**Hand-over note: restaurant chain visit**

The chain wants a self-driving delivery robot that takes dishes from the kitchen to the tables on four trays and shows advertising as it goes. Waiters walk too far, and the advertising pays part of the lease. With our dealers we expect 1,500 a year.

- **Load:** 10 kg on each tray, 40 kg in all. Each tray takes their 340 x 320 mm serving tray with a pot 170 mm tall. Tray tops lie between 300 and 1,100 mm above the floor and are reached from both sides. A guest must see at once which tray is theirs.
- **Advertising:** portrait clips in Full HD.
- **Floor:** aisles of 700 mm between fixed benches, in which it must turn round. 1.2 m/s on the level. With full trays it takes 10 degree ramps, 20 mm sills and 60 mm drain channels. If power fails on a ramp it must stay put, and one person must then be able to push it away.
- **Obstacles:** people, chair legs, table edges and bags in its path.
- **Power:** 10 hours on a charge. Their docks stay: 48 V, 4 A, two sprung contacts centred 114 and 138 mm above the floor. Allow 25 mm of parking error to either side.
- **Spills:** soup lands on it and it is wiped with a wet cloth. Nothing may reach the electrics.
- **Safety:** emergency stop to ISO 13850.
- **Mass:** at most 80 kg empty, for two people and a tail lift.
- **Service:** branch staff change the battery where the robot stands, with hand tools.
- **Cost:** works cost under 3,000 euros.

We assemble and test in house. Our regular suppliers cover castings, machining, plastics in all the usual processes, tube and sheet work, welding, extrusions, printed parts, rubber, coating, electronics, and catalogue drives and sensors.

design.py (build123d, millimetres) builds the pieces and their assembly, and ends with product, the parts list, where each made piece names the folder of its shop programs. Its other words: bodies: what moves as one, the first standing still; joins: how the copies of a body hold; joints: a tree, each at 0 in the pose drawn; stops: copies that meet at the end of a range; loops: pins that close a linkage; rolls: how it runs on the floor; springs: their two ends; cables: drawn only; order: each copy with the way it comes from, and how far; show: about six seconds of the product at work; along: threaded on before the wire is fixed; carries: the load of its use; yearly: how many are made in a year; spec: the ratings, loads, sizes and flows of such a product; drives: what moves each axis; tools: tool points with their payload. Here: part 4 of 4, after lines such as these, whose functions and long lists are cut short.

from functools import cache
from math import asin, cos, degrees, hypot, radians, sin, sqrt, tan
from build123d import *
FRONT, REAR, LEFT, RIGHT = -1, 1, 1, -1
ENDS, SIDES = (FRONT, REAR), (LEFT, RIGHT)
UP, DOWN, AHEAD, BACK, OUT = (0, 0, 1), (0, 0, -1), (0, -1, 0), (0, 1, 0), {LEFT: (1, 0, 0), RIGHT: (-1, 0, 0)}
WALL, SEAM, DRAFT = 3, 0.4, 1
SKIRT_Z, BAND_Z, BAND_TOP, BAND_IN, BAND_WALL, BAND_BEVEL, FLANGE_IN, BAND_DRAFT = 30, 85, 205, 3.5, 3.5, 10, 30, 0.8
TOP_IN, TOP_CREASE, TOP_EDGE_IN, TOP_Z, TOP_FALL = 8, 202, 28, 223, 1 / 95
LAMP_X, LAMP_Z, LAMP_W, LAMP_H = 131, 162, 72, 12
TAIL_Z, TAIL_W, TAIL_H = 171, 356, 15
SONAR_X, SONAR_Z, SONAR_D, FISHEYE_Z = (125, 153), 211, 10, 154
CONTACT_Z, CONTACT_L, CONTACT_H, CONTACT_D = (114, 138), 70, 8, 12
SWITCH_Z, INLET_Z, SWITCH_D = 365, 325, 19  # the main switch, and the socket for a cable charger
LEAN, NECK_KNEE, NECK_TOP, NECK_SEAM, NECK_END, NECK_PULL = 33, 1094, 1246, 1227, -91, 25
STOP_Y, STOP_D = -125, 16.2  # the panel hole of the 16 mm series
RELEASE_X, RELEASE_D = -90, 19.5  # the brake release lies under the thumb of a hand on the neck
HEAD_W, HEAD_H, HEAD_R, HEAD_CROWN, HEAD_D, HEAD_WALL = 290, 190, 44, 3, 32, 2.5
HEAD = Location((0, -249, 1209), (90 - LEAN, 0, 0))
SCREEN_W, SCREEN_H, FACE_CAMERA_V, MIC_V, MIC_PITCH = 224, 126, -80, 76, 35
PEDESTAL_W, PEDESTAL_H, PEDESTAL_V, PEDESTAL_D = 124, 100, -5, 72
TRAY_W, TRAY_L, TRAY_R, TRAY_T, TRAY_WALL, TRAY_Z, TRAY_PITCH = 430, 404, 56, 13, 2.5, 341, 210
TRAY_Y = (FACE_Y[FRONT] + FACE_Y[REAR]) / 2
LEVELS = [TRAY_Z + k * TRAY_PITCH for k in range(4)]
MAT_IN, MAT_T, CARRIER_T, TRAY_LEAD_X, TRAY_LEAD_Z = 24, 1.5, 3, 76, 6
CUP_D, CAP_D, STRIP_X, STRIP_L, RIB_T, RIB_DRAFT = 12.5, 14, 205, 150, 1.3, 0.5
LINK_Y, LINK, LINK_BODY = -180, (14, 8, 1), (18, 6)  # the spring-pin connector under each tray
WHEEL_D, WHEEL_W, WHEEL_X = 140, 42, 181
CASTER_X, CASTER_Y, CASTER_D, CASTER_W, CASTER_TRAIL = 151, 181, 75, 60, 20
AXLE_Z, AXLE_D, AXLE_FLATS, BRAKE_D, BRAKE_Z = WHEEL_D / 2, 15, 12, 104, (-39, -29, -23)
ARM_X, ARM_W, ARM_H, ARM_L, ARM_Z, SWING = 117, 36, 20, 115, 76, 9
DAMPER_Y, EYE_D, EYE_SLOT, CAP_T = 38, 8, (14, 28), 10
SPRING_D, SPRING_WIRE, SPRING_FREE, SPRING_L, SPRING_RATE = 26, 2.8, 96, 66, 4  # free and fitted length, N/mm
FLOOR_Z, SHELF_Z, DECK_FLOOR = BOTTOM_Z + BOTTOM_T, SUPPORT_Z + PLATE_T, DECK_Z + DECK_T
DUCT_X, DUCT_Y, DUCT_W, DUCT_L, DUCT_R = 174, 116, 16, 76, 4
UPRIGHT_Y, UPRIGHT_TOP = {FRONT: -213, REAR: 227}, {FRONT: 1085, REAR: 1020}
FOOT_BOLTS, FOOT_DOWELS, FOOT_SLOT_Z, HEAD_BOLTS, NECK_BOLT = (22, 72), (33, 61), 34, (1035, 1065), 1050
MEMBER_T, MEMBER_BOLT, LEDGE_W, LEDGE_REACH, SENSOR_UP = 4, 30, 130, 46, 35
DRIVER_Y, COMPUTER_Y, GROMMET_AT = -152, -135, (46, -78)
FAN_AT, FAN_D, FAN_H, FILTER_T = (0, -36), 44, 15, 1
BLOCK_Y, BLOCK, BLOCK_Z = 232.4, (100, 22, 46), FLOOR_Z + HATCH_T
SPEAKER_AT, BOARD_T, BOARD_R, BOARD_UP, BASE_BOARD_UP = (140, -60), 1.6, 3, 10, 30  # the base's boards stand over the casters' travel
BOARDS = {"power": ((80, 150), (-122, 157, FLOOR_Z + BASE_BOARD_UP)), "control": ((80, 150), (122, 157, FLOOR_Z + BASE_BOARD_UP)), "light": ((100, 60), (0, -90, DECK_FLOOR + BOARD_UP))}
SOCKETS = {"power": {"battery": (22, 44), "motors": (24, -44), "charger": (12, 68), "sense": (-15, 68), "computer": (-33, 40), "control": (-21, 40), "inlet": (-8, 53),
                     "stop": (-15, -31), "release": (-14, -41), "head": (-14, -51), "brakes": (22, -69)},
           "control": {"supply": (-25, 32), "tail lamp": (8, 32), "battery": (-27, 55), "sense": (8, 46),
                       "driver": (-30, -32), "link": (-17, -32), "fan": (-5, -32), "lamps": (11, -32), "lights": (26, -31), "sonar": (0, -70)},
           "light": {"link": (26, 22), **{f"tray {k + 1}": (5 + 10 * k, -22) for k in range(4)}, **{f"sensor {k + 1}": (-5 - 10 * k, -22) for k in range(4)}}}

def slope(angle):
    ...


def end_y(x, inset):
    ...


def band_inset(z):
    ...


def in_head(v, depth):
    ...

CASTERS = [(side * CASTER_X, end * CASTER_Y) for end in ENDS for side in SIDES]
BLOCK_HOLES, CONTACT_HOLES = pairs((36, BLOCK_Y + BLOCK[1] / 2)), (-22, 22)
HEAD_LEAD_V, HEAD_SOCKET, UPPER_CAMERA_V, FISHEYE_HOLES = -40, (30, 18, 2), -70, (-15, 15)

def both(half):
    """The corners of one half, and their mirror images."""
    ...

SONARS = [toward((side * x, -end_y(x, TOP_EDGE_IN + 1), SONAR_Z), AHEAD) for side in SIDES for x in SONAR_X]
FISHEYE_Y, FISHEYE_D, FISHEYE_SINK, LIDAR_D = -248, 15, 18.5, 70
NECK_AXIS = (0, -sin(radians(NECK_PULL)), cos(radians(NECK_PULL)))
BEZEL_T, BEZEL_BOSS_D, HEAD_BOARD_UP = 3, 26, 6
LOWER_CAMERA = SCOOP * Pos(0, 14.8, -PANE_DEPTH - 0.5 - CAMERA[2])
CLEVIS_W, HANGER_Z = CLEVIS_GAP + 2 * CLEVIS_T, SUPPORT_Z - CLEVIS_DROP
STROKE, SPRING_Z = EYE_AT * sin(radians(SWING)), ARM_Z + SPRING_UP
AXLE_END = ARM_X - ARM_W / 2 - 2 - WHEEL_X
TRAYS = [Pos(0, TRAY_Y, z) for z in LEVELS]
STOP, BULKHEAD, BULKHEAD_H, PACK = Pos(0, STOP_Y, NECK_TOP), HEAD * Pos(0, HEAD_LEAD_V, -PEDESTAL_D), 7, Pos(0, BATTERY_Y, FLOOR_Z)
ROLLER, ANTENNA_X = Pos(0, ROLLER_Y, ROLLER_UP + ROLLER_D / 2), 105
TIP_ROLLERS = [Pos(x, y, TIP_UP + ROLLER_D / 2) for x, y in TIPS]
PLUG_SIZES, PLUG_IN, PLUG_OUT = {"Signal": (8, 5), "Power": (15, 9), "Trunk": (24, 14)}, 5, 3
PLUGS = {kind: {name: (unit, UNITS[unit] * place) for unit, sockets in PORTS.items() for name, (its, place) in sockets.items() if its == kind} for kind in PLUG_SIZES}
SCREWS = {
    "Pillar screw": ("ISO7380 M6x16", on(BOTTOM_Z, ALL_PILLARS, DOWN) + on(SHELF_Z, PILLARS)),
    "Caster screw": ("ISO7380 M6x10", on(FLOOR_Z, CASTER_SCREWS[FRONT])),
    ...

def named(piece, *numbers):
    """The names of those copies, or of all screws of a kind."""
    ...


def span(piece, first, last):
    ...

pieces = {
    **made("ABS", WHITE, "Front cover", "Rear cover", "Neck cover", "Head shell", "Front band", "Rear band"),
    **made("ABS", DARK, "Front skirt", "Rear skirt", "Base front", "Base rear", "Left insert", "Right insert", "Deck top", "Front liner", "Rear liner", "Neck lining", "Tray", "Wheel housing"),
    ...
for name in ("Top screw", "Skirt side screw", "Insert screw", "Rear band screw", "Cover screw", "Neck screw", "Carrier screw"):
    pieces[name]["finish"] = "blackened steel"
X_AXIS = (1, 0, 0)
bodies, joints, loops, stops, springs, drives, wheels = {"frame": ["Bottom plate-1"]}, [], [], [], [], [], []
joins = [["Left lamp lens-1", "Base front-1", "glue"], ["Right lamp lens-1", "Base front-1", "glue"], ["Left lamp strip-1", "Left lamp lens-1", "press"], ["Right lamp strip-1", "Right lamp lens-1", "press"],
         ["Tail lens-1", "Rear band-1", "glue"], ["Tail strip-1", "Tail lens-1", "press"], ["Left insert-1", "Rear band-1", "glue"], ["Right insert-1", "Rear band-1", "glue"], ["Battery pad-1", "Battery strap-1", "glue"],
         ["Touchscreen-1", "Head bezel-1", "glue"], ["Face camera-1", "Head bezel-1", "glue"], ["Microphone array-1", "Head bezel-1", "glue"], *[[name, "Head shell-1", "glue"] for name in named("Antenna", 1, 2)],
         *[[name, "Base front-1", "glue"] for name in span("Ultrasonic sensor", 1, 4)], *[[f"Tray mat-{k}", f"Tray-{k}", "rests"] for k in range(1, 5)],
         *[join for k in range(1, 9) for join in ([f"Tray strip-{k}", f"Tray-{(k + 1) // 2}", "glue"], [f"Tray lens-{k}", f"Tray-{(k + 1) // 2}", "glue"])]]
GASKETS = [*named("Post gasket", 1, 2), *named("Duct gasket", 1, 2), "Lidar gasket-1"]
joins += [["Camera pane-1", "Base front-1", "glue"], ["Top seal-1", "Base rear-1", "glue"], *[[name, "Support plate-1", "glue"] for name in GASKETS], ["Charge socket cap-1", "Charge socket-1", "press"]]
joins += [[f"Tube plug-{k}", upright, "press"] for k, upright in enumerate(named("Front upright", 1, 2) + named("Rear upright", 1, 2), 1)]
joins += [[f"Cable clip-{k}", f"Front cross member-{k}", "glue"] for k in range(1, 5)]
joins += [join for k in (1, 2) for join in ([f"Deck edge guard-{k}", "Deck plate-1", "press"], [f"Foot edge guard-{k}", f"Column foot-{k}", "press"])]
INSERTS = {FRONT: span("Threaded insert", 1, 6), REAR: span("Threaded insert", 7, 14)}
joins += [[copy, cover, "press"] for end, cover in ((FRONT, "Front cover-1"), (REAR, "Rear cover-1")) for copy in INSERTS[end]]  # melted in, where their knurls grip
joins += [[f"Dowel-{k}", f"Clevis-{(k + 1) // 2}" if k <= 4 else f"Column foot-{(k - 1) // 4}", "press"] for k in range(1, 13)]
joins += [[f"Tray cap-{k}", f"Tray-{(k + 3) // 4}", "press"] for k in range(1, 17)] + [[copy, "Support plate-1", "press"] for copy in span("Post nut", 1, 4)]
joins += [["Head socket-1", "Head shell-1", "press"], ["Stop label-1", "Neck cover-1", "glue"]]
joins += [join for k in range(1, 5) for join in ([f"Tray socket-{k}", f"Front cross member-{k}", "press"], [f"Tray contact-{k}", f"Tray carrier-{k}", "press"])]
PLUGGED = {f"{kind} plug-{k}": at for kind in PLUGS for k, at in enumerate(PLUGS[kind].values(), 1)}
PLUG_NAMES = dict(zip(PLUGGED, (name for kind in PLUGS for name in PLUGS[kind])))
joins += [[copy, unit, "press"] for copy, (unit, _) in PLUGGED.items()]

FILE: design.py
for k, (side, name) in enumerate(((LEFT, "left"), (RIGHT, "right")), 1):
    x, pair = side * ARM_X, (2 * k - 1, 2 * k)
    bodies[f"{name} arm"] = [f"Swing arm-{k}", *named("Bush", *pair), f"Eye pin-{k}", f"Eye clip-{k}", f"Axle cap-{k}", *span("Cap screw", 4 * k - 3, 4 * k), f"Hub axle-{k}", f"Hub stator-{k}", f"Hub encoder-{k}", *named("Hub bearing inner", *pair),
                             f"Hub brake-{k}", f"Caster bracket-{k}", f"Caster plate-{k + 2}", *span("Nose screw", 4 * k - 3, 4 * k), *span("Rear caster screw", 4 * k - 3, 4 * k)]
    bodies[f"{name} wheel"] = [f"Hub rotor-{k}", f"Hub magnets-{k}", f"Hub lid-{k}", f"Tyre-{k}", f"Brake disc-{k}", *named("Hub bearing outer", *pair)]
    bodies[f"{name} damper"] = [f"Damper body-{k}", f"Damper spring-{k}"]
    bodies[f"{name} damper rod"] = [f"Damper rod-{k}"]
    joins += [[copy, f"Swing arm-{k}", "press"] for copy in named("Bush", *pair)]
    joints += [{"name": f"{name} suspension", "type": "hinge", "on": "frame", "moves": f"{name} arm", "at": (x, ARM_L, ARM_Z), "axis": X_AXIS, "range": [-SWING, SWING], "holds_by": "load"},
               {"name": f"{name} wheel", "type": "hinge", "on": f"{name} arm", "moves": f"{name} wheel", "at": (side * WHEEL_X, 0, AXLE_Z), "axis": X_AXIS},
               {"name": f"{name} damper", "type": "hinge", "on": "frame", "moves": f"{name} damper", "at": (x, DAMPER_Y, HANGER_Z), "axis": X_AXIS},
               {"name": f"{name} stroke", "type": "slide", "on": f"{name} damper", "moves": f"{name} damper rod", "at": (x, DAMPER_Y, (ARM_Z + HANGER_Z) / 2), "axis": UP, "range": [-STROKE, STROKE]}]
    loops.append({"between": [f"{name} damper rod", f"{name} arm"], "at": (x, DAMPER_Y, ARM_Z), "axis": X_AXIS})
    stops += [{"joint": f"{name} suspension", "at": at, "between": [f"Damper rod-{k}", f"Damper body-{k}"]} for at in (-SWING, SWING)]
    springs.append({"copy": f"Damper spring-{k}", "from": [f"{name} damper rod", (x, DAMPER_Y, SPRING_Z)], "to": [f"{name} damper", (x, DAMPER_Y, SPRING_Z + SPRING_L)]})
    drives.append({"joint": f"{name} wheel", "by": [f"Hub stator-{k}", f"Hub magnets-{k}"], "rated": 5, "peak": 13, "speed": round(degrees(1200 / AXLE_Z)), "brake": True})
    wheels.append([f"{name} wheel", f"Tyre-{k}"])

CASTER_NAMES = [f"{end} {side}" for end in ("front", "rear") for side in ("left", "right")]
for k, (name, (x, y)) in enumerate(zip(CASTER_NAMES, CASTERS), 1):
    bodies |= {f"{name} fork": [f"Caster fork-{k}"], f"{name} caster": [f"Caster wheels-{k}"]}
    joints += [{"name": f"{name} swivel", "type": "hinge", "on": f"{name.split()[1]} arm" if y > 0 else "frame", "moves": f"{name} fork", "at": (x, y, 82), "axis": UP},
               {"name": f"{name} caster", "type": "hinge", "on": f"{name} fork", "moves": f"{name} caster", "at": (x, y + CASTER_TRAIL, CASTER_D / 2), "axis": X_AXIS}]
    wheels.append([f"{name} caster", f"Caster wheels-{k}"])

# The roller stands clear of a level floor and of the foot of a 10 degree ramp; it carries the nose while the front casters cross a gap
# The rockers swing only on uneven ground. A 20 mm step is met squarely, at 0.4 to 0.5 m/s; a slope is taken at 0.5 m/s and 0.3 m/s2 at most
# The controller lets it back up only on a level floor and at 0.1 m/s, as the brakes could rear it
bodies["gap roller"] = ["Gap roller-1"]
joints.append({"name": "gap roller", "type": "hinge", "on": "frame", "moves": "gap roller", "at": tuple(ROLLER.position), "axis": X_AXIS})

# The anti-tip rollers clear the ramp's foot too; they catch the body when it rears about the rockers' pins, before the skirt meets the floor
for k, (name, place) in enumerate(zip(("left anti-tip roller", "right anti-tip roller"), TIP_ROLLERS), 1):
    bodies[name] = [f"Anti-tip roller-{k}"]
    joints.append({"name": name, "type": "hinge", "on": "frame", "moves": name, "at": tuple(place.position), "axis": X_AXIS})

# Supply rails
#   48 V (39 to 54.6), 20 A fuse for 58 V: battery -> power board. The main switch works the pack's own disconnect, so that its socket and the whole robot are dead when it is off
#   The dock charges it with 4 A through the contacts, a 7 A fuse and an ideal diode, a cable charger with 2 A through the rear socket, a 3 A fuse and a diode; both inlets are dead when not in use
#   48 V, 12 A peak: two solid-state switches in series -> motor driver -> each hub motor's phases, and on a plug of their own its Hall sensors and encoder
#   Each switch has one of the stop button's two contacts, a latch and a line from the controller; the 47 ohm precharge round the second has a MOSFET of its own, which the second latch opens too
#   The controller reads both contacts, the dock and the voltage behind each switch; twisting the button out restores nothing until Resume is touched on the screen
#   48 V, 0.3 A: behind both switches -> both brakes. Without it their springs hold 2 x 11 N m, against 12.6 N m for 106 kg on 10 degrees
#   48 V, 1 A fuse, ahead of the main fuse: release switch -> both brakes, only while a hand holds it down; the cable charger feeds it when the pack has cut out
#   48 V, 3 A fuse: both converters, which stop at 41.4 V and so leave the pack some 20 Wh, over an hour of brake release
#   12 V, 3 A: first converter -> 3 A fuse -> navigation computer; -> 2 A fuse -> control board and its four ultrasonic channels
#   12 V, three resettable fuses on the control board: 0.5 A -> fan, front and tail lamps, each on a MOSFET; 0.35 A -> the driver's logic and encoders; 0.75 A -> light board
#   12 V, 0.12 A for each tray: high-side MOSFET, 0.2 A resettable fuse and 4.7 ohm -> tray socket -> strips; a lead is dead while its tray is dark, and a short draws 2 A until its fuse trips
#   12 V, 3 A: second converter -> 3 A fuse -> screen computer -> advertising display
#   5 V and 3.3 V, 0.1 A: regulators of the control board -> controller, inertial sensor, echo amplifiers; of the light board -> dish sensors, port expander; of the power board -> latches
#   5 V from the USB ports: navigation computer -> lidar, both depth cameras, fisheye camera; screen computer -> touchscreen, face camera, microphones; its amplifier -> speakers
#   Mean draw: 43 W of electronics with base lamps and one tray lit, 4 W lost in the converters, 13 W for motors and brakes while driving half the time; 90% of 700 Wh lasts 10.5 hours
#   Each lamp lead is sheathed and has two cores, and the tail lamp's has slack for drawing the band off; the power board's plated mounting hole ties the ground to the chassis
#   Leads end in XT and JST plugs on the boards, switches and brakes and in ring terminals on the contacts, and have cable ties in the base; these aren't drawn
#   The trunk is fed down from the neck by its small plugs; its one large plug enters the closed head from behind
#   CAN: control board -> motor driver, battery gauge and navigation computer; Ethernet: navigation computer -> screen computer; I2C: control board -> light board
BEND, RED, GREY, BLUE = 3.1, "#b3201b rubber", "#8b8e94 rubber", "#2f62b5 rubber"
PORT = {name: place * Pos(0, 0, PLUG_OUT) for plugged in PLUGS.values() for name, (_, place) in plugged.items()}
HIGH_RUN, DUCT_RUN, LOW_RUN, DECK_RUN, TRAY_RUN = 195, 186, 154, 282, UPRIGHT_Y[FRONT] + 8.5


def cable(d, *points, finish="black rubber", arm=None):
    """A lead along straight runs with a bend at each corner; its first bend may ride on a swing arm."""
    points = [Vector(p) for p in points]
    ways = [(b - a).normalized() for a, b in zip(points, points[1:])]
    through = [(points[0], ways[0])]
    for point, before, after in zip(points[1:], ways, ways[1:]):
        back = BEND * d * slope(before.get_angle(after) / 2)
        through += [(point - before * back, before), (point + after * back, after)]
    through.append((points[-1], ways[-1]))
    return {"d": d, "finish": finish, "through": [[arm if arm and k < 3 else "frame", [round(v, 2) for v in at], [round(v, 4) for v in way]] for k, (at, way) in enumerate(through)]}


def plug(name, run):
    """Out of a unit's plug, straight for that run."""
    return [PORT[name].position, (PORT[name] * Pos(0, 0, run)).position]


def riser(board, name, z, dx=0):
    """Out of a board's socket, up to that height."""
    x, y, foot = Vector(BOARDS[board][1]) + Vector(*SOCKETS[board][name], BOARD_T)
    return [(x + dx, y, foot), (x + dx, y, z)]


def duct(side, lane, z):
    """Up through one of the four lanes of a rear post, from the base to that height in the deck."""
    y = DUCT_Y + 7.5 * (lane - 1.5)
    return [(side * DUCT_X, y, DUCT_RUN), (side * DUCT_X, y, z)]


def headward(*points):
    return [(HEAD * Pos(*p)).position for p in points]


def neck(x, row):
    """From between the front uprights along the neck; row 0 lies ahead of row 1."""
    y, depth = UPRIGHT_Y[FRONT] - 12 + 6 * row, PEDESTAL_D + 19 + 6 * row
    top_y, top_z = in_head(HEAD_LEAD_V - 4 + 8 * row, depth)
    return [(x, y, top_z - (top_y - y) / slope(LEAN)), (x, top_y, top_z)]


def trunk(x, row):
    """Along the deck, through the column's foot and up between its uprights."""
    y, z = UPRIGHT_Y[FRONT] - 12 + 6 * row, DECK_FLOOR + FOOT_SLOT_Z - 5 + 10 * row
    return [(x, -140, z + 13), (x, -190, z), (x, y, z)]


def head_entry(x, row):
    """Along the neck, and into the trunk's plug."""
    return [*neck(x, row), *headward((x, HEAD_LEAD_V - 4 + 8 * row, -PEDESTAL_D - PLUG_OUT))]


def head_lead(x, row, depth):
    """Out of the head's socket, up to that depth under the face."""
    return headward(*[(x, HEAD_LEAD_V - 4 + 8 * row, z) for z in (HEAD_WALL + BULKHEAD_H - PEDESTAL_D, -depth)])


def motor_lead(side, start, lane, dip, z):
    """Inboard from a hub, in a slack loop to a lane of the grommet, and up to that height."""
    x, y = side * (GROMMET_AT[0] + lane[0]), GROMMET_AT[1] + lane[1]
    return [(side * start[0], *start[1:]), (x, *start[1:]), (x, -36, dip), (x, y, dip + 6), (x, y, z)]


def corridor(side, z):
    """Forward beside the battery, and inside the pillar and the damper."""
    return [(side * 92, 88, z), (side * 88, 34, z), (side * 63, -10, z)]


def head_plug(name, depth):
    """Down onto the screen computer from that depth under the face."""
    return plug(name, -depth - (HEAD.inverse() * PORT[name]).position.Z)[::-1]


def on_wall(x, end, inset, z):
    """Square onto a light strip at one end of the base."""
    y = end * end_y(x, inset)
    return [(x, y - end * 16, z), (x, y, z)]


def in_tray(tray, *points):
    return [(tray * Pos(x, y, TRAY_LEAD_Z)).position for x, y in points]


LAMP_IN, TAIL_IN, AXLE_X = TOP_IN + WALL + 3.4, band_inset(TAIL_Z) + BAND_WALL + 3.4, WHEEL_X + AXLE_END
TRAY_ROUND = [(STRIP_X + 1, STRIP_L / 2), (STRIP_X + 1, 90), (195, 115), (195, 150), (165, -LINK_Y)]
HANDS = ((LEFT, "left"), (RIGHT, "right"))
cables = [
    cable(6, *plug("pack_power", 19), (-100, 240, 166), *riser("power", "battery", 166)[::-1], finish=RED),
    cable(3, *plug("pack_data", 14), (95, 235, 162), *riser("control", "battery", 162)[::-1], finish=GREY),
    cable(3, *plug("pack_switch", 14), (140, 235, DUCT_RUN), *duct(LEFT, 3, 286), (60, 170, 286), (19, 190, 286), (19, 240, 286), (19, 240, SWITCH_Z), (SWITCH_D / 2, 240, SWITCH_Z)),
    cable(6, *riser("power", "motors", 160), *corridor(RIGHT, 160), (-63, -150, 160), *plug("driver_supply", 24)[::-1], finish=RED),
    *[cable(4.5, *motor_lead(side, (AXLE_X, -1.6, AXLE_Z), (3, 0), 52, 152), *plug(f"{name}_motor", 16)[::-1], arm=f"{name} arm") for side, name in HANDS],
    *[cable(3, *motor_lead(side, (AXLE_X, 2.3, AXLE_Z), (-3.5, 2.5), 54, 148), *plug(f"{name}_encoder", 12)[::-1], arm=f"{name} arm", finish=GREY) for side, name in HANDS],
    *[cable(3, *motor_lead(side, (WHEEL_X + BRAKE_Z[0], 32, 62), (-2, -3.5), 44, z), (side * 30, -68, z), (side * 36, 8, z), (-90, 22, z), *riser("power", "brakes", z + 19, 2 * side)[::-1], arm=f"{name} arm") for (side, name), z in zip(HANDS, (133, 128))],

    *[cable(3, (CONTACT_HOLES[0] - 3.5, BLOCK_Y - 2, z), (-54, BLOCK_Y - 2, z), (-76, BLOCK_Y - 2, top), *riser("power", "charger", top, dx)[::-1], finish=finish)
      for z, top, dx, finish in ((CONTACT_Z[0], 147, 2.5, "black rubber"), (CONTACT_Z[1], 156, -2.5, RED))],
    cable(4, *riser("power", "inlet", DUCT_RUN), *duct(RIGHT, 3, 286), (-60, 170, 286), (0, 190, 286), (0, 240, 286), (0, 240, INLET_Z - SWITCH_D / 2)),
    cable(3, *riser("power", "release", DUCT_RUN), *duct(RIGHT, 1, 304), (-19, -10, 304), *trunk(-19, 1), neck(-19, 1)[0], (-19, *in_head(-10, PEDESTAL_D + 25)), (RELEASE_X, *in_head(40, PEDESTAL_D + 19)), (RELEASE_X, STOP_Y - 4, NECK_TOP - 26)),
    cable(4, *riser("power", "stop", DUCT_RUN), *duct(RIGHT, 2, 304), (-13, 0, 304), *trunk(-13, 1), neck(-13, 1)[0], (-13, *in_head(10, PEDESTAL_D + 25)), (-4, *in_head(45, PEDESTAL_D + 19)), (-4, STOP_Y - 4, NECK_TOP - 22), finish=RED),
    cable(5, *riser("power", "head", DUCT_RUN), *duct(RIGHT, 0, 294), (-6, -30, 294), *trunk(-6, 0), *head_entry(-6, 0)),
    cable(5, *head_lead(-6, 0, 30), *head_plug("head_supply", 30)),
    cable(4, *riser("power", "computer", HIGH_RUN), (-60, 60, HIGH_RUN), (-60, -36, HIGH_RUN), *plug("computer_supply", 30)[::-1]),
    cable(4, *riser("power", "control", HIGH_RUN), *riser("control", "supply", HIGH_RUN)[::-1]),
    cable(5, *riser("power", "sense", HIGH_RUN), *riser("control", "sense", HIGH_RUN)[::-1], finish=GREY),
    cable(4, *riser("control", "driver", LOW_RUN), *corridor(LEFT, LOW_RUN), (63, -150, LOW_RUN), *plug("driver_bus", 18)[::-1], finish=GREY),
    cable(4, *riser("control", "link", HIGH_RUN), (60, 60, HIGH_RUN), (60, -36, HIGH_RUN), *plug("base_link", 30)[::-1], finish=GREY),
    cable(4, *riser("control", "lights", DUCT_RUN), *duct(LEFT, 2, DECK_RUN), (26, 10, DECK_RUN), *riser("light", "link", DECK_RUN)[::-1], finish=GREY),
    cable(3, *riser("control", "fan", 145), *corridor(LEFT, 145)[:2], (*FAN_AT, 145), (*FAN_AT, FLOOR_Z + FILTER_T + FAN_H)),
    cable(3, *riser("control", "tail lamp", TAIL_Z), (190, 180, TAIL_Z), (190, 212, TAIL_Z), *on_wall(130, REAR, TAIL_IN, TAIL_Z)),
    cable(3, *riser("control", "lamps", 149), *corridor(LEFT, 149), (63, -150, 149), (LAMP_X, -170, 152), *on_wall(LAMP_X, FRONT, LAMP_IN, LAMP_Z)),
    cable(3, *on_wall(LAMP_X - 24, FRONT, LAMP_IN, LAMP_Z)[::-1], *on_wall(24 - LAMP_X, FRONT, LAMP_IN, LAMP_Z)),
    *[cable(3, *riser("control", "sonar", z, 3 * k - 4.5), *corridor(LEFT, z), (63, -211, z), (sonar.position.X, -211, z), (sonar.position.X, -211, SONAR_Z), (sonar * Pos(0, 0, -8)).position, finish=GREY)
      for k, (sonar, z) in enumerate(zip(SONARS[::-1], (158, 162, 166, 170)))],
    cable(4, *plug("lidar", 14), PORT["lidar_in"].position),
    cable(4, *plug("lower_camera", 11), PORT["lower_in"].position),
    cable(3, (0, FISHEYE_Y + 3, FISHEYE_Z), (0, -205, FISHEYE_Z), *plug("fisheye_in", 16)[::-1]),
    cable(5, *plug("head_link", 87), (150, 60, DUCT_RUN), (140, 88, DUCT_RUN), (140, *duct(LEFT, 1, 0)[0][1:]), *duct(LEFT, 1, 294), (6, -30, 294), *trunk(6, 0), *head_entry(6, 0), finish=BLUE),
    cable(5, *head_lead(6, 0, 30), *head_plug("network", 30), finish=BLUE),
    cable(4, *plug("upper_in", 94), (157, 60, DUCT_RUN), (148, 85, DUCT_RUN), (148, *duct(LEFT, 0, 0)[0][1:]), *duct(LEFT, 0, 304), (13, -20, 304), *trunk(13, 1), (13, -219, 830), (13, -231, 865), (0, -231, 910), (0, -225, 950), *head_entry(0, 0)),
    cable(4, *head_lead(0, 0, 15), *plug("upper_camera", HEAD_D - PLUG_OUT - 15)[::-1]),
    cable(3.5, *plug("display", 15.2), *head_entry(0, 1), finish=GREY),
    cable(3.5, *head_lead(0, 1, 33), *head_plug("display_out", 33), finish=GREY),
    *[cable(3, (side * (SPEAKER_AT[0] - 15), SPEAKER_AT[1], 272), (side * 80, SPEAKER_AT[1], 272), (side * 6, -100, 304), *trunk(side * 6, 1), *head_entry(side * 6, 1)) for side in SIDES],
    *[cable(3, *head_lead(side * 6, 1, 24), *head_plug(f"{name}_speaker", 24)) for side, name in HANDS],
    cable(3, *headward((0, 34, -BEZEL_T - 6), (0, 34, -24)), *head_plug("touchscreen", 24), finish=GREY),
    cable(3, *headward((-8, FACE_CAMERA_V, -BEZEL_T - 5), (-8, FACE_CAMERA_V, -19), (-8, -20, -19)), *head_plug("face_camera", 19), finish=GREY),
    cable(3, *headward((-17, MIC_V, -BEZEL_T - 3), (-17, MIC_V, -20)), *head_plug("microphones", 20), finish=GREY),
    *[cable(1.2, *headward((side * ANTENNA_X, 11, HEAD_WALL + 1 - HEAD_D), (side * ANTENNA_X, 11, -20)), *head_plug(f"{name}_antenna", 20)) for side, name in HANDS],
]
for k, (tray, z) in enumerate(zip(TRAYS, LEVELS)):
    lane, under_ledge = TRAY_LEAD_X + 5 * k, z - MEMBER_T - LINK_BODY[1] / 2
    cables += [cable(3, *riser("light", f"tray {k + 1}", DECK_RUN), (lane, -175, DECK_RUN), (lane, TRAY_RUN, DECK_RUN), (lane, TRAY_RUN, under_ledge), (LINK_BODY[0] / 2, TRAY_RUN, under_ledge)),
               cable(3, *in_tray(tray, (LINK_BODY[0] / 2, LINK_Y), *[(x, -y) for x, y in TRAY_ROUND[::-1]])),
               cable(3, *in_tray(tray, *both(TRAY_ROUND))),
               cable(3, *riser("light", f"sensor {k + 1}", DECK_RUN), (-lane, -175, DECK_RUN), (-lane, TRAY_RUN, DECK_RUN), (-lane, TRAY_RUN, z + SENSOR_UP), (-12, TRAY_RUN, z + SENSOR_UP))]


def put(names, way, travel):
    return {"put": [names] if isinstance(names, str) else names, "from": list(way), "travel": travel}


def drive(piece, *numbers, reach=3):
    """Steps that turn those screws in, each along its own axis."""
    steps = {}
    for name in named(piece, *numbers):
        place = SCREWS[piece][1][int(name.rpartition("-")[2]) - 1]
        steps.setdefault(tuple(round(v, 4) + 0.0 for v in place.z_axis.direction), []).append(name)
    return [put(names, way, float(SCREWS[piece][0].rpartition("x")[2]) + reach) for way, names in steps.items()]


def plugs(unit, *only):
    """Steps that push a unit's plugs in, or only those named."""
    chosen = [copy for copy, name in PLUG_NAMES.items() if PLUGGED[copy][0] == unit and (not only or name in only)]
    return [put(copy, [round(v, 4) + 0.0 for v in PLUGGED[copy][1].z_axis.direction], 12) for copy in chosen]


def group(name, first, *steps):
    return {"group": name, "steps": [{"put": [first] if isinstance(first, str) else first}, *steps]}


FACE, BEHIND = tuple(HEAD.z_axis.direction), tuple(-HEAD.z_axis.direction)


def caster(k):
    return [f"Caster plate-{k}", f"Caster fork-{k}", f"Caster wheels-{k}"]


def drive_module(k, side):
    pair, four = (2 * k - 1, 2 * k), range(4 * k - 3, 4 * k + 1)
    motor = [f"{piece}-{k}" for piece in ("Hub axle", "Hub stator", "Hub encoder", "Hub rotor", "Hub magnets", "Hub lid", "Tyre", "Hub brake", "Brake disc")] + named("Hub bearing inner", *pair) + named("Hub bearing outer", *pair)
    return [group(f"pivot {k}", f"Clevis-{k}", put(named("Dowel", *pair), UP, 10)), put(f"@pivot {k}", DOWN, 20), *drive("Clevis screw", *four),
            group(f"drive {k}", f"Swing arm-{k}", put(f"Bush-{pair[0]}", OUT[RIGHT], 15), put(f"Bush-{pair[1]}", OUT[LEFT], 15), put([f"Damper body-{k}", f"Damper rod-{k}", f"Damper spring-{k}"], UP, 30), put(f"Eye pin-{k}", OUT[side], 45), put(f"Eye clip-{k}", UP, 12),
                  put(motor, DOWN, 160), put(f"Axle cap-{k}", DOWN, 20), *drive("Cap screw", *four),
                  put(f"Caster bracket-{k}", UP, 20), *drive("Nose screw", *four), put(caster(k + 2), DOWN, 100), *drive("Rear caster screw", *four)),
            put(f"@drive {k}", DOWN, 160), put(f"Pivot pin-{k}", OUT[side], 55), put(f"Pin clip-{k}", UP, 12)]


def tray_module(k):
    """The tray comes in from the side, and is let down on its ledges and on its socket's pins."""
    pair, four = (2 * k - 1, 2 * k), range(4 * k - 3, 4 * k + 1)
    return [group(f"carrier {k}", f"Tray carrier-{k}", put(f"Tray contact-{k}", UP, 10)),
            group(f"tray {k}", f"Tray-{k}", put(named("Tray strip", *pair), DOWN, 20), put(named("Tray lens", *pair), DOWN, 20), put(f"@carrier {k}", DOWN, 20), *drive("Carrier screw", *range(12 * k - 11, 12 * k + 1))),
            {"put": [f"@tray {k}"], "path": [[0, 0, 3], [480, 0, 0]]}, put(named("Tray washer", *four), UP, 30), *drive("Tray screw", *four, reach=40), put(named("Tray cap", *four), UP, 10),
            {"put": [f"Tray mat-{k}"], "path": [[0, 0, 20], [480, 0, 0]]}]


order = [
    {"put": ["Bottom plate-1"]},
    put(span("Pillar", 1, 10), UP, 20), *drive("Pillar screw", *range(1, 11)),
    put(caster(1), DOWN, 30), put(caster(2), DOWN, 30), *drive("Caster screw"), put(["Gap roller fork-1", "Gap roller-1"], DOWN, 30),
    *[put([f"Anti-tip fork-{k}", f"Anti-tip roller-{k}"], DOWN, 30) for k in (1, 2)], *drive("Roller screw"),
    *drive_module(1, LEFT), *drive_module(2, RIGHT),
    put(named("Grommet", 1, 2), UP, 15), put(named("Wheel housing", 1, 2), UP, 110), *drive("Housing screw"),
    put(named("Skirt stay", 1, 2), DOWN, 20), put(span("Band stay", 1, 4) + named("Cover stay", 1, 2), UP, 20), *drive("Stay screw"), *drive("Cover stay screw"), put(span("Stay nut", 1, 4), DOWN, 10),
    group("strap", "Battery strap-1", put("Battery pad-1", DOWN, 90)), put("@strap", UP, 110), *drive("Strap screw"), put(named("Battery buffer", 1, 2), UP, 10),
    put("Motor driver-1", UP, 110), *drive("Driver screw"), *plugs("Motor driver-1"), put("Fan filter-1", UP, 110), put("Fan-1", UP, 110), *drive("Fan screw"),
    put(span("Tall standoff", 1, 8), UP, 10), put(["Power board-1", "Control board-1"], UP, 100), *drive("Board screw", *range(1, 9)),
    group("lower camera", "Camera bracket-1", put("Depth camera-1", tuple(LOWER_CAMERA.z_axis.direction), 30), *drive("Camera screw", 1, 2), *plugs("Depth camera-1")),
    group("lidar", "Lidar plate-1", put("Lidar-1", UP, 20), *drive("Lidar screw"), *plugs("Lidar-1")),
    group("shelf", "Support plate-1", put(span("Post nut", 1, 4), DOWN, 10), put("@lidar", DOWN, 45), *drive("Lidar plate screw"), put("Navigation computer-1", DOWN, 20), *drive("Unit screw"),
          put(named("Clevis", 3, 4), DOWN, 20), *drive("Clevis screw", *range(9, 17)), put("@lower camera", DOWN, 40), *drive("Bracket screw"), *plugs("Navigation computer-1", "lidar_in", "lower_in", "fisheye_in"),
          put(named("Strap standoff", 1, 2), DOWN, 10), put(span("Top standoff", 1, 4) + span("Short top standoff", 1, 4), UP, 10), put(GASKETS, UP, 45)),
    put("@shelf", UP, 80), *drive("Pillar screw", *range(11, 19)), *plugs("Navigation computer-1", "computer_supply", "base_link"),
    # The chassis lies on a stand with its wheels hanging, so that the dampers are pinned at their full length
    *[put(f"Pivot pin-{k}", OUT[side], 160) for k, side in enumerate(SIDES, 3)], put(named("Pin clip", 3, 4), UP, 12),
    group("base rear", "Base rear-1", put("Top seal-1", UP, 20)), put("@base rear", UP, 60), *drive("Top screw"),
    put(named("Post", 1, 2) + named("Duct post", 1, 2), UP, 30), put("Deck plate-1", UP, 30), *drive("Post screw"),
    group("front foot", "Column foot-1", put(span("Dowel", 5, 8), AHEAD, 10)), group("rear foot", "Column foot-2", put(span("Dowel", 9, 12), BACK, 10)), put("@front foot", UP, 30), put("@rear foot", UP, 30), *drive("Foot screw"),
    put(named("Deck edge guard", 1, 2), UP, 15), put("Foot edge guard-1", BACK, 15), put("Foot edge guard-2", AHEAD, 15),
    put(named("Front upright", 1, 2), AHEAD, 40), put(named("Rear upright", 1, 2), BACK, 40), *drive("Upright screw", reach=25), put(span("Tube plug", 1, 4), UP, 15),
    put(span("Board standoff", 1, 4) + span("Deck standoff", 1, 4) + named("Speaker", 1, 2), UP, 30), *drive("Speaker screw"), put("Light board-1", UP, 30), *drive("Board screw", *range(9, 13)),
    # The trunk and the trays' leads are laid and plugged here, while the base is open at its sides
    *[{"put": step["put"], "path": [[12, 0, 0], [0, ahead, 0], [190, 0, 0]]} for step, ahead in zip(plugs("Navigation computer-1", "head_link", "upper_in"), (-25, -5))], put("Deck top-1", UP, 800), *drive("Deck screw"),
    put("Head bracket-1", AHEAD, 100), *drive("Head bracket screw", reach=25), put(span("Head bracket nut", 1, 4), AHEAD, 15), put("Neck stay-1", BACK, 60), *drive("Neck stay screw", reach=25),
    *[step for k in range(1, 5) for step in (group(f"ledge {k}", f"Front cross member-{k}", put(f"Tray socket-{k}", DOWN, 10)), put(f"@ledge {k}", BACK, 40))],
    put(span("Rear cross member", 1, 4), AHEAD, 40), *drive("Member screw", reach=25), put(span("Dish sensor", 1, 4), BACK, 20), *drive("Sensor screw"), put(span("Cable clip", 1, 4), AHEAD, 30),
    group("neck", "Neck cover-1", put("Stop label-1", UP, 30), put(["Stop button-1", "Release switch-1"], UP, 30), put(["Stop nut-1", "Release nut-1"], DOWN, 25)), put("@neck", NECK_AXIS, 250),
    group("face", "Head bezel-1", put(["Touchscreen-1", "Face camera-1", "Microphone array-1"], BEHIND, 30)),
    group("head", "Head shell-1", put(["Head socket-1", "Screen computer-1", *named("Antenna", 1, 2)], FACE, 80), *drive("Head board screw"), put("Depth camera-2", BEHIND, 50), *drive("Camera screw", 3, 4),
          *plugs("Screen computer-1"), *plugs("Depth camera-2"), put("@face", FACE, 40), *drive("Bezel screw")),
    put("@head", FACE, 80), *drive("Head screw", reach=60), *plugs("Head socket-1"), {"put": ["Neck lining-1"], "path": [[-25 * v for v in NECK_AXIS], [0, 150, 0]]}, *drive("Neck screw", reach=60),
    # Each cover hangs on its pegs, and each liner on the ledges, until their screws are in
    group("front cover", "Front cover-1", put(INSERTS[FRONT], BACK, 10), put("Advertising display-1", BACK, 60), *drive("Display screw"), *plugs("Advertising display-1")),
    put("@front cover", AHEAD, 280), put("Front liner-1", BACK, 100), *drive("Cover screw", *range(1, 7), reach=40),
    group("rear cover", "Rear cover-1", put(INSERTS[REAR], AHEAD, 10), put(["Power switch-1", "Charge socket-1"], BACK, 35), put(["Switch nut-1", "Charge socket nut-1"], AHEAD, 30), put("Charge socket cap-1", BACK, 10)),
    put("@rear cover", BACK, 280), put("Rear liner-1", AHEAD, 100), *drive("Cover screw", *range(7, 15), reach=40),
    *[step for k in range(1, 5) for step in tray_module(k)],
    # The base's front and the battery go in last, and come out again while the robot stands whole on its wheels
    group("left lamp", "Left lamp lens-1", put("Left lamp strip-1", BACK, 20)), group("right lamp", "Right lamp lens-1", put("Right lamp strip-1", BACK, 20)),
    group("base front", "Base front-1", put("@left lamp", BACK, 30), put("@right lamp", BACK, 30), put("Camera pane-1", BACK, 30), put(span("Ultrasonic sensor", 1, 4), BACK, 15), put("Fisheye camera-1", BACK, 20), *drive("Fisheye screw")),
    put("@base front", AHEAD, 280), *drive("Base front screw"), put("Front band-1", AHEAD, 280), *drive("Band screw"),
    put("Front skirt-1", AHEAD, 280), *drive("Skirt screw", *range(1, 7)), put("Rear skirt-1", BACK, 280), *drive("Skirt screw", *range(7, 13)), *drive("Skirt side screw"),
    put("Battery-1", BACK, 230),
    group("charging block", "Charge block-1", put(named("Charge contact", 1, 2), BACK, 15), *drive("Contact screw"), put("Door standoff-1", BACK, 15)), group("hatch", "Battery hatch-1", put("@charging block", UP, 50), *drive("Block screw")),
    {"put": ["@hatch"], "path": [[0, 0, 4.5], [0, 60, 0]]}, put(named("Hatch screw", 1, 2), UP, 11), *plugs("Battery-1"),
    group("tail lamp", "Tail lens-1", put("Tail strip-1", AHEAD, 30)), group("rear band", "Rear band-1", put("@tail lamp", AHEAD, 30)), put("@rear band", BACK, 280), *drive("Rear band screw"),
    put("Left insert-1", OUT[LEFT], 50), put("Right insert-1", OUT[RIGHT], 50), *drive("Insert screw"),
]

product = {
    "name": "Four-tray restaurant delivery robot with advertising display",
    "yearly": 1500,
    "pieces": pieces,
    "bodies": bodies,
    "joins": joins,
    "joints": joints,
    "loops": loops,
    "stops": stops,
    "springs": springs,
    "drives": drives,
    "rolls": {"along": AHEAD, "wheels": wheels},
    "tools": [{"on": f"Tray-{k}", "at": (0, TRAY_Y, z + TRAY_T), "payload_kg": 10} for k, z in enumerate(LEVELS, 1)],
    "carries": [{"on": [f"Tray-{k}"], "newtons": 100} for k in range(1, 5)],
    "cables": cables,
    "order": order,
    "show": [{"move": {"roll": 700}, "seconds": 2}, {"light": True, "seconds": 0.8},
             {"move": {f"{name} swivel": 180 for name in CASTER_NAMES}, "seconds": 1}, {"move": {"roll": 0}, "seconds": 2}],
    "spec": {"size": [490, 580, 1290], "grams": 66000, "volts": 48, "run_hours": 10},
}
